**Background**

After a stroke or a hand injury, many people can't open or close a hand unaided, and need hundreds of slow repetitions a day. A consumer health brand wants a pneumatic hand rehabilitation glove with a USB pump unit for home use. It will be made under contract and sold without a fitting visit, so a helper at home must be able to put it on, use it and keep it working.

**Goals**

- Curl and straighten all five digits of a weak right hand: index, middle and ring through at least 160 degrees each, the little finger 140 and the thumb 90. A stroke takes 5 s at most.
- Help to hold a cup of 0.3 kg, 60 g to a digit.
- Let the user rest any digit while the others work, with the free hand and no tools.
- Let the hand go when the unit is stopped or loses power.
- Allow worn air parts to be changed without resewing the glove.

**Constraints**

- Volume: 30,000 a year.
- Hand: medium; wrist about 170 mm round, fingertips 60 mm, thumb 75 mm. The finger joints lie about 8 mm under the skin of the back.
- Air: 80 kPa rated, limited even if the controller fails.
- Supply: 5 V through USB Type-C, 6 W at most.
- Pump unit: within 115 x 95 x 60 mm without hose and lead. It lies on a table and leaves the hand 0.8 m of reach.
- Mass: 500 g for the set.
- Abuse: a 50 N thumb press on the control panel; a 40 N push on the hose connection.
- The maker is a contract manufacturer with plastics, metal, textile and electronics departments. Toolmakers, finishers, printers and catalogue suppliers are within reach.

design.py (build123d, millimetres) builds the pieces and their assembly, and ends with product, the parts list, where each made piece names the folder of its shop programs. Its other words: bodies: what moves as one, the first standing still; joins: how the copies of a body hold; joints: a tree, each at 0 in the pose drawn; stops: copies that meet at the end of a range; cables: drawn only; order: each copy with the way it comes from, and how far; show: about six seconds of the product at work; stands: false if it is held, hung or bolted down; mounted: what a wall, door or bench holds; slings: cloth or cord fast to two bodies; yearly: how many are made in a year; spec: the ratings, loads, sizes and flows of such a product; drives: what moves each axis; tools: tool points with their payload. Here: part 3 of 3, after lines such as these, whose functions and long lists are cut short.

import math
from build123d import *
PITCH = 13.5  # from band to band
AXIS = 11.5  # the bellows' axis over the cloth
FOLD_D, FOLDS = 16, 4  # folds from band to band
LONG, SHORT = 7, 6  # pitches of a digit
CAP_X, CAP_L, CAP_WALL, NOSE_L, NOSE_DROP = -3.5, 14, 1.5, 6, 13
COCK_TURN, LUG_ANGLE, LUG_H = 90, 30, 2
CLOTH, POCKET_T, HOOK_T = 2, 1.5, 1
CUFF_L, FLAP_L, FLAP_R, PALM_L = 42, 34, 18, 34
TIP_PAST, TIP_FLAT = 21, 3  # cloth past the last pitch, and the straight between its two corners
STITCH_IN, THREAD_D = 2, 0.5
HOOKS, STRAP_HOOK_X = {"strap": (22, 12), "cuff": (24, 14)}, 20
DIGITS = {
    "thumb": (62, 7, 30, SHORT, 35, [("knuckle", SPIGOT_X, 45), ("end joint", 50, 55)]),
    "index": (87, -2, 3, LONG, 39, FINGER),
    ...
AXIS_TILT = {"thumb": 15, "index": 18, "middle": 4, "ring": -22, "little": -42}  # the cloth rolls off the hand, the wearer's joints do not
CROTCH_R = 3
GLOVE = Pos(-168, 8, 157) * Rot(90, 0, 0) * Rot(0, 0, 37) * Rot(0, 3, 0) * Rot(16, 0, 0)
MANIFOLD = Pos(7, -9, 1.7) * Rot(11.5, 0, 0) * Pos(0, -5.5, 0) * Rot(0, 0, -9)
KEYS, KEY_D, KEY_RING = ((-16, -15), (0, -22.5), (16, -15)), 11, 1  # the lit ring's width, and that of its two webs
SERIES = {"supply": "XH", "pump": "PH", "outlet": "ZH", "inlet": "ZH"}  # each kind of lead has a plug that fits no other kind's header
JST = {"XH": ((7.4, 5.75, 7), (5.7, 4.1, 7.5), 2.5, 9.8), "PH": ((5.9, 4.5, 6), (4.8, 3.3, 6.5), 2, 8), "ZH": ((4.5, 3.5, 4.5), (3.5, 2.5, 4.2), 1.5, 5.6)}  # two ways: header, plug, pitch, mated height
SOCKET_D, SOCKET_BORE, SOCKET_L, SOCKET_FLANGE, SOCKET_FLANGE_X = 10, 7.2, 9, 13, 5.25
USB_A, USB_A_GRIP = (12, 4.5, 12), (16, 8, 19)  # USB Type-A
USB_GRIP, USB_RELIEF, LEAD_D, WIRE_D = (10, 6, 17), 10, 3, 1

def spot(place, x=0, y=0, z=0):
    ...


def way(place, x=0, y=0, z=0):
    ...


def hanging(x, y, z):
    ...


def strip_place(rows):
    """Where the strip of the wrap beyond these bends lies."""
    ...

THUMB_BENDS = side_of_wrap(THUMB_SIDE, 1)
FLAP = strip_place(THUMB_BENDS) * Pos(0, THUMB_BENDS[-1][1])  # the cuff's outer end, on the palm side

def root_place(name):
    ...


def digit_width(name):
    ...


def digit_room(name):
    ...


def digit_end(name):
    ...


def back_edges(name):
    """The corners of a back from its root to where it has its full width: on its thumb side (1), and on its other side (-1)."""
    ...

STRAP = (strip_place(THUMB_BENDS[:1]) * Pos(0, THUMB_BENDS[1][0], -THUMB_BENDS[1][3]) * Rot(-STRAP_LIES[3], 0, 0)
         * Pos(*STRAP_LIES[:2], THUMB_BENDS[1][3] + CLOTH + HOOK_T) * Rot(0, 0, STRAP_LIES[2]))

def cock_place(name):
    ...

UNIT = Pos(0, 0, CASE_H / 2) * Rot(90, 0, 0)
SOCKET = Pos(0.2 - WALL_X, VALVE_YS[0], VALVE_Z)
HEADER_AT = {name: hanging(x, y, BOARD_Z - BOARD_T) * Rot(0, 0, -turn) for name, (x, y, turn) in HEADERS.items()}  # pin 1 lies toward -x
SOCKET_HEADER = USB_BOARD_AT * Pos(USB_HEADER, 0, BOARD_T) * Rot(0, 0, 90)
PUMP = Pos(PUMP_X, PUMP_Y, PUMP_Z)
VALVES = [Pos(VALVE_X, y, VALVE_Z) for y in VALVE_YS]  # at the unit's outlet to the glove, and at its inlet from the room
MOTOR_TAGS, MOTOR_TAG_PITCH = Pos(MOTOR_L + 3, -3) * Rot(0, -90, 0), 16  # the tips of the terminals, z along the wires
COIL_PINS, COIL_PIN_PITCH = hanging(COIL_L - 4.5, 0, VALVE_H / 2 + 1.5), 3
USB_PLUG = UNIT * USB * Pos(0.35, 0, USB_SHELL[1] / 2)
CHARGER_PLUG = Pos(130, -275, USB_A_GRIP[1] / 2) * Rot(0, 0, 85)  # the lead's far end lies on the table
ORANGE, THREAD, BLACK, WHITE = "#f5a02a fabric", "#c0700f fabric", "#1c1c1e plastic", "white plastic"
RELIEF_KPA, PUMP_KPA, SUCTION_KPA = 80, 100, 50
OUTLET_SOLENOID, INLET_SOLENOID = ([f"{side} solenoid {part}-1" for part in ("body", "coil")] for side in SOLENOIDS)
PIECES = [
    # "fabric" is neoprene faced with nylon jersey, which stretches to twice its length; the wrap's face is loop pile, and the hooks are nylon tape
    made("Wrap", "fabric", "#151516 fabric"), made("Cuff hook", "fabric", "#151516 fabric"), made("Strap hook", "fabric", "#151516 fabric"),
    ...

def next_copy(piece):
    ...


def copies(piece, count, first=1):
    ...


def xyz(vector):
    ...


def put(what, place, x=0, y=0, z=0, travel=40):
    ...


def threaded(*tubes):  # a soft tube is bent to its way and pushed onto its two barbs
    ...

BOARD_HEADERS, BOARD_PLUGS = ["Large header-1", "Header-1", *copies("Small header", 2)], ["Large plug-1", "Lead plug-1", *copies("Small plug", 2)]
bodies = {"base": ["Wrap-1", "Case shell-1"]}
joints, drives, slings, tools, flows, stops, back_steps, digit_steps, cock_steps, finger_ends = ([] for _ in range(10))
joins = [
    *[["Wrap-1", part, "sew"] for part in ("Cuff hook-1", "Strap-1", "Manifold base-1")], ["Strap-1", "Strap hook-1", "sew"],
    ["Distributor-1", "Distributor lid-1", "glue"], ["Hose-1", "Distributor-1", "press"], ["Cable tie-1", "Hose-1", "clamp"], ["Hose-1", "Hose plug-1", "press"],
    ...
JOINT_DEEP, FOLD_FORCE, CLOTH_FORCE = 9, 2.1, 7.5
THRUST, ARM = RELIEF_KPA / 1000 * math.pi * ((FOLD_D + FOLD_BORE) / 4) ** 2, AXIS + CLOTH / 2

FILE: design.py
RATED, PEAK = ((THRUST - FOLD_FORCE) * (ARM + JOINT_DEEP) - CLOTH_FORCE * JOINT_DEEP) / 1000, THRUST * ARM / 1000
STROKE_SECONDS, DIGIT_PAYLOAD = 3.5, 0.06  # five digits hold a cup of 0.3 kg

for k, (digit, (*_, pitches, _, hinges)) in enumerate(DIGITS.items(), 1):
    root, end, cock, tilt = GLOVE * root_place(digit), GLOVE * digit_end(digit), GLOVE * cock_place(digit), AXIS_TILT[digit]
    block, block_seat, cap, cap_seat, body, liner, plug = (f"{piece}-{k}" for piece in ("Root block", "Root seat", "Tip cap", "Cap seat", "Stopcock body", "Stopcock liner", "Stopcock plug"))
    back, feed, lead = (f"{digit.title()} {piece}-1" for piece in ("back", "feed tube", "root tube"))
    tube, stall, ring = map(next_copy, ("Long bellows" if pitches == LONG else "Short bellows", *(("Thumb pocket", "Thumb loop") if digit == "thumb" else ("Pocket", "Finger loop"))))
    bands, seats = ([next_copy(piece) for _ in range(pitches - 1)] + [last] for piece, last in (("Band", cap), ("Band seat", cap_seat)))
    links, valve = [f"{digit} {hinge[0]}" for hinge in hinges], f"{digit} valve"

    flexures, share, firsts = [], math.cos(math.radians(tilt)), [round(hinge[1] / PITCH) for hinge in hinges]
    for n, (name, (_, x, travel), first, last) in enumerate(zip(links, hinges, firsts, firsts[1:] + [pitches])):
        at = root * Pos(x, 0, AXIS) * Rot(tilt, 0, 0) * Pos(0, 0, -FOLD_D / 2)
        bodies[name] = bands[first:last] + seats[first:last]
        flexures.append({"name": name, "type": "hinge", "on": ["base", *links][n], "moves": name, "range": [0, travel], "flexes": tube, "at": xyz(spot(at)), "axis": xyz(way(at, y=1))})
        if n < 2:
            drives.append({"joint": name, "by": [tube, bands[first]], **({"with": links[0]} if n else {}),
                           "rated": round(share * RATED, 3), "peak": round(share * PEAK, 3), "speed": round(travel / STROKE_SECONDS)})
        else:
            flexures[-1]["holds_by"] = "load"
    joints += [flexures[0], *flexures[:0:-1]]
    finger_ends += links[2:]
    bodies[links[0]].append(ring)
    bodies[links[1]].append(stall)
    slings.append([back, *links[:2]])
    joins += [[part, "Wrap-1", "sew"] for part in (back, block_seat)] + [[part, back, "sew"] for part in (*seats, ring, stall)]
    joins += [[tube, block, "weld"], *[[band, tube, "snap"] for band in bands[:-1]], *[[*pair, "snap"] for pair in zip([block, *bands], [block_seat, *seats])]]
    tools.append({"on": cap, "at": xyz(spot(end, 5, 0, -CLOTH - digit_room(digit)[1])), "payload_kg": DIGIT_PAYLOAD})

    bodies[valve] = [plug]
    joints.append({"name": valve, "type": "hinge", "on": "base", "moves": valve, "at": xyz(spot(cock)), "axis": xyz(way(cock, z=1)), "range": [0, COCK_TURN], "holds_by": [plug, liner]})
    stops += [{"joint": valve, "at": angle, "between": [plug, body]} for angle in (0, COCK_TURN)]
    joins += [[feed, "Distributor-1", "press"], [feed, body, "press"], [lead, body, "press"], [lead, block, "press"], [liner, body, "press"], [plug, body, "snap"]]
    flows.append({"of": "air", "bar": RELIEF_KPA / 100, "in": xyz(spot(UNIT * SOCKET, SOCKET_L + 2)), "out": xyz(spot(end, CAP_X, 0, AXIS)), "open": {valve: 0}, "shut": {valve: COCK_TURN}, "bore": 1.2})

    # All sewing comes first: the seats onto the flat back, then loop and pocket in its edge seam, then the back under its tab.
    # Bellows, root block and bands are put together and tested for leaks on the bench; they snap onto the seats, and can be changed the same way.
    back_steps += [put(block_seat, root, z=1), {"group": f"{digit} back", "steps": [{"put": [back]}, put(seats, root, z=1), put([ring, stall], root, z=-1, travel=25)]}, put(f"@{digit} back", root, x=1, travel=60)]
    digit_steps += [{"group": digit, "steps": [{"put": [tube]}, put(block, root, x=-1, travel=10), put(bands[:-1], root, z=1, travel=25)]}, put(f"@{digit}", root, z=1, travel=30), put(cap, root, z=1, travel=25)]
    cock_steps += [{"group": valve, "steps": [{"put": [body]}, put(liner, cock, z=1, travel=20), put(plug, cock, z=1, travel=20)]}, put(f"@{valve}", cock, z=1), *threaded(lead, feed)]

WRIST = GLOVE * MANIFOLD
order = [
    {"put": ["Case base-1"]}, put(copies("Solenoid pad", 2), UNIT, z=1),
    {"group": "socket board", "steps": [{"put": ["Socket board-1"]}, put(["USB socket-1", "Large header-2"], UNIT, z=1)]}, put("@socket board", UNIT, z=1),
    put(copies("Small screw", 2, 8), UNIT, z=1),
    {"group": "pump", "steps": [{"put": ["Pump head-1", "Pump motor-1"]}, {"put": ["Sleeve-1"], "in_place": "wound"}]}, put("@pump", UNIT, z=1),
    {"group": "air line", "steps": [{"put": ["Tee-1"]}, put("Link tube-1", UNIT, x=1), put("Link tube-2", UNIT, x=-1), put("Air socket-1", UNIT, x=-1),
                                    put("Link tube-3", UNIT, y=-1), put("Relief valve-1", UNIT, y=-1), put(OUTLET_SOLENOID, UNIT, x=1)]}, put("@air line", UNIT, z=1),
    put(INLET_SOLENOID, UNIT, z=1), put("Clamp-1", UNIT, z=1), put(copies("Small screw", 3, 5), UNIT, z=1),
    {"group": "outlet line", "steps": [{"put": ["Elbow-3"]}, put("Link tube-6", UNIT, x=1), put("Elbow-2", UNIT, x=1), put("Link tube-8", UNIT, y=1), put("Tee-2", UNIT, y=1),
                                       put("Link tube-4", UNIT, x=1), put("Elbow-1", UNIT, x=1), put(["Link tube-5", "Link tube-7"], UNIT, z=-1)]}, put("@outlet line", UNIT, z=1),
    {"group": "inlet line", "steps": [{"put": ["Elbow-4"]}, put("Link tube-9", UNIT, y=1), put("Tee-3", UNIT, y=1), put(copies("Link tube", 2, 10), UNIT, z=-1)]}, put("@inlet line", UNIT, z=1),
    *threaded("Outlet tube-1", "Inlet tube-1"), put("Large plug-2", UNIT, z=1),
    {"group": "front", "steps": [
        {"put": ["Case shell-1"]}, put("Light mask-1", UNIT, z=1), put("Lens-1", UNIT, z=1), put("Diffuser-1", UNIT, z=-1, travel=60), put("Light box-1", UNIT, z=-1, travel=60),
        {"group": "main board", "steps": [{"put": ["Main board-1"]}, put(BOARD_HEADERS, UNIT, z=-1), put(copies("Touch spring", 3), UNIT, z=1)]},
        put("@main board", UNIT, z=-1, travel=60), put(copies("Small screw", 4), UNIT, z=-1), put(BOARD_PLUGS, UNIT, z=-1)]},
    put("@front", UNIT, z=1, travel=60), put(copies("Case screw", 4), UNIT, z=-1), put(copies("Foot", 4), UNIT, z=-1),
    {"group": "glove", "steps": [
        {"put": ["Wrap-1"]}, put("Cuff hook-1", GLOVE, x=-1),
        {"group": "strap", "steps": [{"put": ["Strap-1"]}, put("Strap hook-1", GLOVE * STRAP, z=-1, travel=5)]}, put("@strap", GLOVE, x=1, travel=90),
        put("Manifold base-1", WRIST, z=1), *back_steps, *digit_steps,
        {"group": "distributor", "steps": [{"put": ["Distributor-1"]}, put("Distributor lid-1", WRIST, z=1)]}, put("@distributor", WRIST, z=1),
        *cock_steps, {"group": "hose plug", "steps": [{"put": ["Hose plug-1"]}, put("O-ring-1", UNIT, x=1)]}, put("@hose plug", UNIT, x=1), *threaded("Hose-1"), {"put": ["Cable tie-1"], "in_place": "tied"},
        put("Manifold cover-1", WRIST, z=1), put(copies("Small screw", 2, 10), WRIST, z=1), put("Cover plate-1", WRIST, z=1), {"put": ["Tag-1"], "in_place": "wound"}]},
    put("@glove", UNIT, x=-1),
    put(["USB nose-1", "USB grip-1"], UNIT, x=1), put(["Charger nose-1", "Charger grip-1"], UNIT, y=1),
]


SLACK_R, SLACK_TURNS = 6.5, 2  # a lead is long enough to be plugged in with the shell beside the base
SLACK_DROP, SLACK_CLEAR = 0.3, 1.8  # its coils start past the plug, and keep clear of the board


def slack(header, top, toward, advance):
    """Where a lead's slack lies, coiled toward one side of its header, by quarter turns: z along the wires, x across them."""
    start, side, down, quarters = spot(header, z=max(top + SLACK_DROP, SLACK_R + SLACK_CLEAR)), Vector(toward), way(header, z=1), 4 * SLACK_TURNS
    turn = [(math.cos(k * math.pi / 2), math.sin(k * math.pi / 2)) for k in range(1, quarters + 1)]
    return [Plane(start + (side * (1 - cos) + down * sin) * SLACK_R + Vector(advance) * k / quarters, x_dir=way(header, 1), z_dir=side * sin + down * cos).location for k, (cos, sin) in enumerate(turn, 1)]


def wire_pair(name, toward, advance, end, pitch, via=()):
    """Red and black, from the plug on a header of the main board to two terminals."""
    header, (*_, plug_pitch, top) = HEADER_AT[name], JST[SERIES[name]]
    places = [(header * Pos(0, 0, top), plug_pitch), *[(place, 1.2 * WIRE_D) for place in (*slack(header, top, toward, advance), *via)], (end, pitch)]
    across = [way(places[0][0], 1)]
    for place, _ in places[1:]:
        across.append(way(place, 1 if way(place, 1).dot(across[-1]) >= 0 else -1))
    return [{"d": WIRE_D, "finish": colour, "through": [["base", xyz(spot(UNIT, *(spot(place) + side * width / 2 * x))), xyz(way(UNIT * place, z=1))] for (place, width), x in zip(places, across)]}
            for side, colour in ((-1, "red plastic"), (1, "black plastic"))]


def crotch_seam(digit, side):
    """Where the seam along one edge of a digit starts: in the crotch, where there is one."""
    *_, web, corner = back_edges(digit)[side]
    if len(corner) == 2:
        return [Pos(*corner)]
    return [Pos(*web[:2]) * Rot(0, 0, math.degrees(math.atan2(corner[1] - web[1], corner[0] - web[0]))) * Pos(STITCH_IN), Pos(corner[0] + CROTCH_R, corner[1])]


def stitching(digit):
    """The seam that runs from the crotch up one edge of a digit, round its tip and down the other, through the flanges of loop and pocket."""
    *_, pitches, _, hinges = DIGITS[digit]
    near, far, half, joint = f"{digit} {hinges[0][0]}", f"{digit} {hinges[1][0]}", digit_width(digit) / 2, hinges[1][1]
    stations = [(near, Pos(joint - PITCH / 2)), (far, Pos(joint + PITCH / 2)), (far, Pos(pitches * PITCH + TIP_PAST - half))]
    up, down = ([(near, at * Pos(0, -side * STITCH_IN)) for at in crotch_seam(digit, side)] + [(body, at * Pos(0, side * (half - STITCH_IN))) for body, at in stations] for side in (1, -1))
    tip = [(far, stations[-1][1] * Rot(0, 0, -turn) * Pos(0, half - STITCH_IN)) for turn in (45, 90, 135)]
    places = [(body, GLOVE * root_place(digit) * at) for body, at in up + tip + [(body, at * Rot(0, 0, 180)) for body, at in down[::-1]]]
    return {"d": THREAD_D, "finish": THREAD, "through": [[body, xyz(spot(place, z=THREAD_D / 2)), xyz(way(place, 1))] for body, place in places]}


def cuff_seam():
    """The seam that binds the cuff's edge, round its flap."""
    ends = [strip_place(THUMB_BENDS[: k + end]) * Pos(0, THUMB_BENDS[k][end]) for k in range(1, len(THUMB_BENDS)) for end in (0, 1)]
    corners = [FLAP * Pos(x, FLAP_L - FLAP_R) * Rot(0, 0, -turn) * Pos(STITCH_IN - FLAP_R) for x, turn in ((FLAP_R, 0), (FLAP_R, 90), (CUFF_L - FLAP_R, 90), (CUFF_L - FLAP_R, 180))]
    places = [at * Pos(STITCH_IN) for at in ends] + corners + [at * Pos(CUFF_L - STITCH_IN) * Rot(0, 0, 180) for at in ends[:2:-1]]
    return {"d": THREAD_D, "finish": "#3a3a3c fabric", "through": [["base", xyz(spot(GLOVE * at, z=CLOTH + THREAD_D / 2)), xyz(way(GLOVE * at, y=1))] for at in places]}


def box_stitch():
    """The seam round the strap's hook patch."""
    x, y = (size / 2 - 1 for size in HOOKS["strap"])
    corners = [Rot(0, 0, turn) * Pos(side * (along - STITCH_IN), -across) for turn, along, across in ((0, x, y), (90, y, x), (180, x, y), (270, y, x)) for side in (-1, 1)]
    places = [GLOVE * STRAP * Pos(STRAP_HOOK_X, 0, CLOTH + THREAD_D / 2) * corner for corner in corners + corners[:1]]
    return {"d": THREAD_D, "finish": THREAD, "through": [["base", xyz(spot(place)), xyz(way(place, 1))] for place in places]}


# One rail: 5 V, 2 A from a USB charger, through the white lead, the socket board's 1.5 A resettable fuse and the supply pair to the main board; it draws 1 A.
# Pump motor, 0.6 A: MOSFET Q1, pump pair. Its drive holds it to 0.8 A, and switches it off after 1 s at that limit.
# Should the drive fail, the pump has a 1 A resettable fuse of its own, which carries it in a warm case, and trips there on the 1.7 A of a jammed motor.
# Outlet solenoid, 0.25 A: Q2, outlet pair. Inlet solenoid, 0.25 A: Q3, inlet pair. They work in turn. Lamps and controller: 0.15 A.
# The supply pair has JST XH plugs at both ends, the pump a PH plug, and the solenoids ZH plugs with one pin-out, so that no lead fits where it would do harm.
# The three keys are springs on the controller's touch inputs. The middle key stops the pump and drops the solenoids, which vents the glove; so does pulling the lead. The glove has no wires.
*_, SUPPLY_PITCH, SUPPLY_TOP = JST[SERIES["supply"]]
LEAD_WAY = [((91, 36, 41), (1, 0, 0.5)), ((114, 26, 50), (1, -0.8, 0)), ((127, -15, 30), (0.15, -1, -0.6)), ((133, -100, 3), (0, -1, -0.05))]
cables = [
    *wire_pair("supply", (1, 0), (6, 10), SOCKET_HEADER * hanging(0, 0, SUPPLY_TOP), SUPPLY_PITCH),
    *wire_pair("pump", (1, 0), (5, 6), PUMP * MOTOR_TAGS, MOTOR_TAG_PITCH, [Pos(37, 4.5, -28.5) * Rot(0, 100, 0) * Rot(0, 0, 45), Pos(42, 9.5, -30.5) * Rot(-90, 0, 0) * Rot(0, 0, 90)]),
    *wire_pair("outlet", (-1, 0), (1.5, -11), VALVES[0] * COIL_PINS, COIL_PIN_PITCH),
    *wire_pair("inlet", (0, 1), (10.5, 1), VALVES[1] * COIL_PINS, COIL_PIN_PITCH),
    {"d": LEAD_D, "finish": WHITE, "through": [["base", xyz(spot(USB_PLUG, USB_GRIP[2] + USB_RELIEF)), xyz(way(USB_PLUG, 1))], *[["base", list(at), list(along)] for at, along in LEAD_WAY],
                                               ["base", xyz(spot(CHARGER_PLUG, USB_A_GRIP[2] + USB_RELIEF)), xyz(way(CHARGER_PLUG, -1))]]},
    *[stitching(digit) for digit in DIGITS], box_stitch(), cuff_seam(),
]


END_SHARE = 0.3  # in a grip round a cup the fingers' end joints bend least
PINCH = 0.44  # at this share of its range the index meets the thumb


def curl(share, *digits):
    return {name: round(share * travel * (END_SHARE if name in finger_ends else 1)) for digit in digits for joint, _, travel in DIGITS[digit][5] for name in [f"{digit} {joint}"]}


FINGERS = list(DIGITS)[1:]
loads = [  # the pump's stall pressure; a thumb on a key; a hand pushing the hose in; finger and thumb forcing a stopcock
    *[{"in": part, "bar": PUMP_KPA / 100} for part in ("Distributor-1", "Long bellows-1", "Short bellows-1")],
    {"on": "Lens-1", "newtons": 50, "way": xyz(way(UNIT, z=-1)), "at": xyz(spot(UNIT, *KEYS[1]))},
    {"on": "Hose plug-1", "newtons": 40, "way": xyz(way(UNIT, x=1))}, {"joint": "index valve", "newton_metres": 0.4},
]
product = {
    "name": "Pneumatic hand rehabilitation glove",
    "yearly": 30000,
    "pieces": {name: entry for piece in PIECES for name, entry in piece.items()},
    "bodies": bodies, "joins": joins, "joints": joints, "stops": stops, "slings": slings, "drives": drives, "tools": tools, "cables": cables, "order": order,
    "show": [
        {"light": True, "seconds": 0.3},
        {"move": {**curl(0.55, *FINGERS[1:]), **curl(PINCH, "index"), **curl(0.25, "thumb")}, "seconds": 1.5}, {"move": curl(0, *DIGITS), "seconds": 1.2},
        *[{"move": {f"{digit} valve": COCK_TURN}, "seconds": 0.4} for digit in FINGERS[1:]],
        {"move": curl(PINCH, "thumb", "index"), "seconds": 1.3}, {"move": curl(0, *DIGITS), "seconds": 1},
        {"move": {f"{digit} valve": 0 for digit in FINGERS[1:]}, "seconds": 0.5},
    ],
    "stands": False, "mounted": ["Wrap-1"],  # the wrap is worn on the wrist, and the pump unit stands loose on the table
    "spec": {"volts": 5, "watts": 6, "flows": flows, "loads": loads, "grams": 450},
}
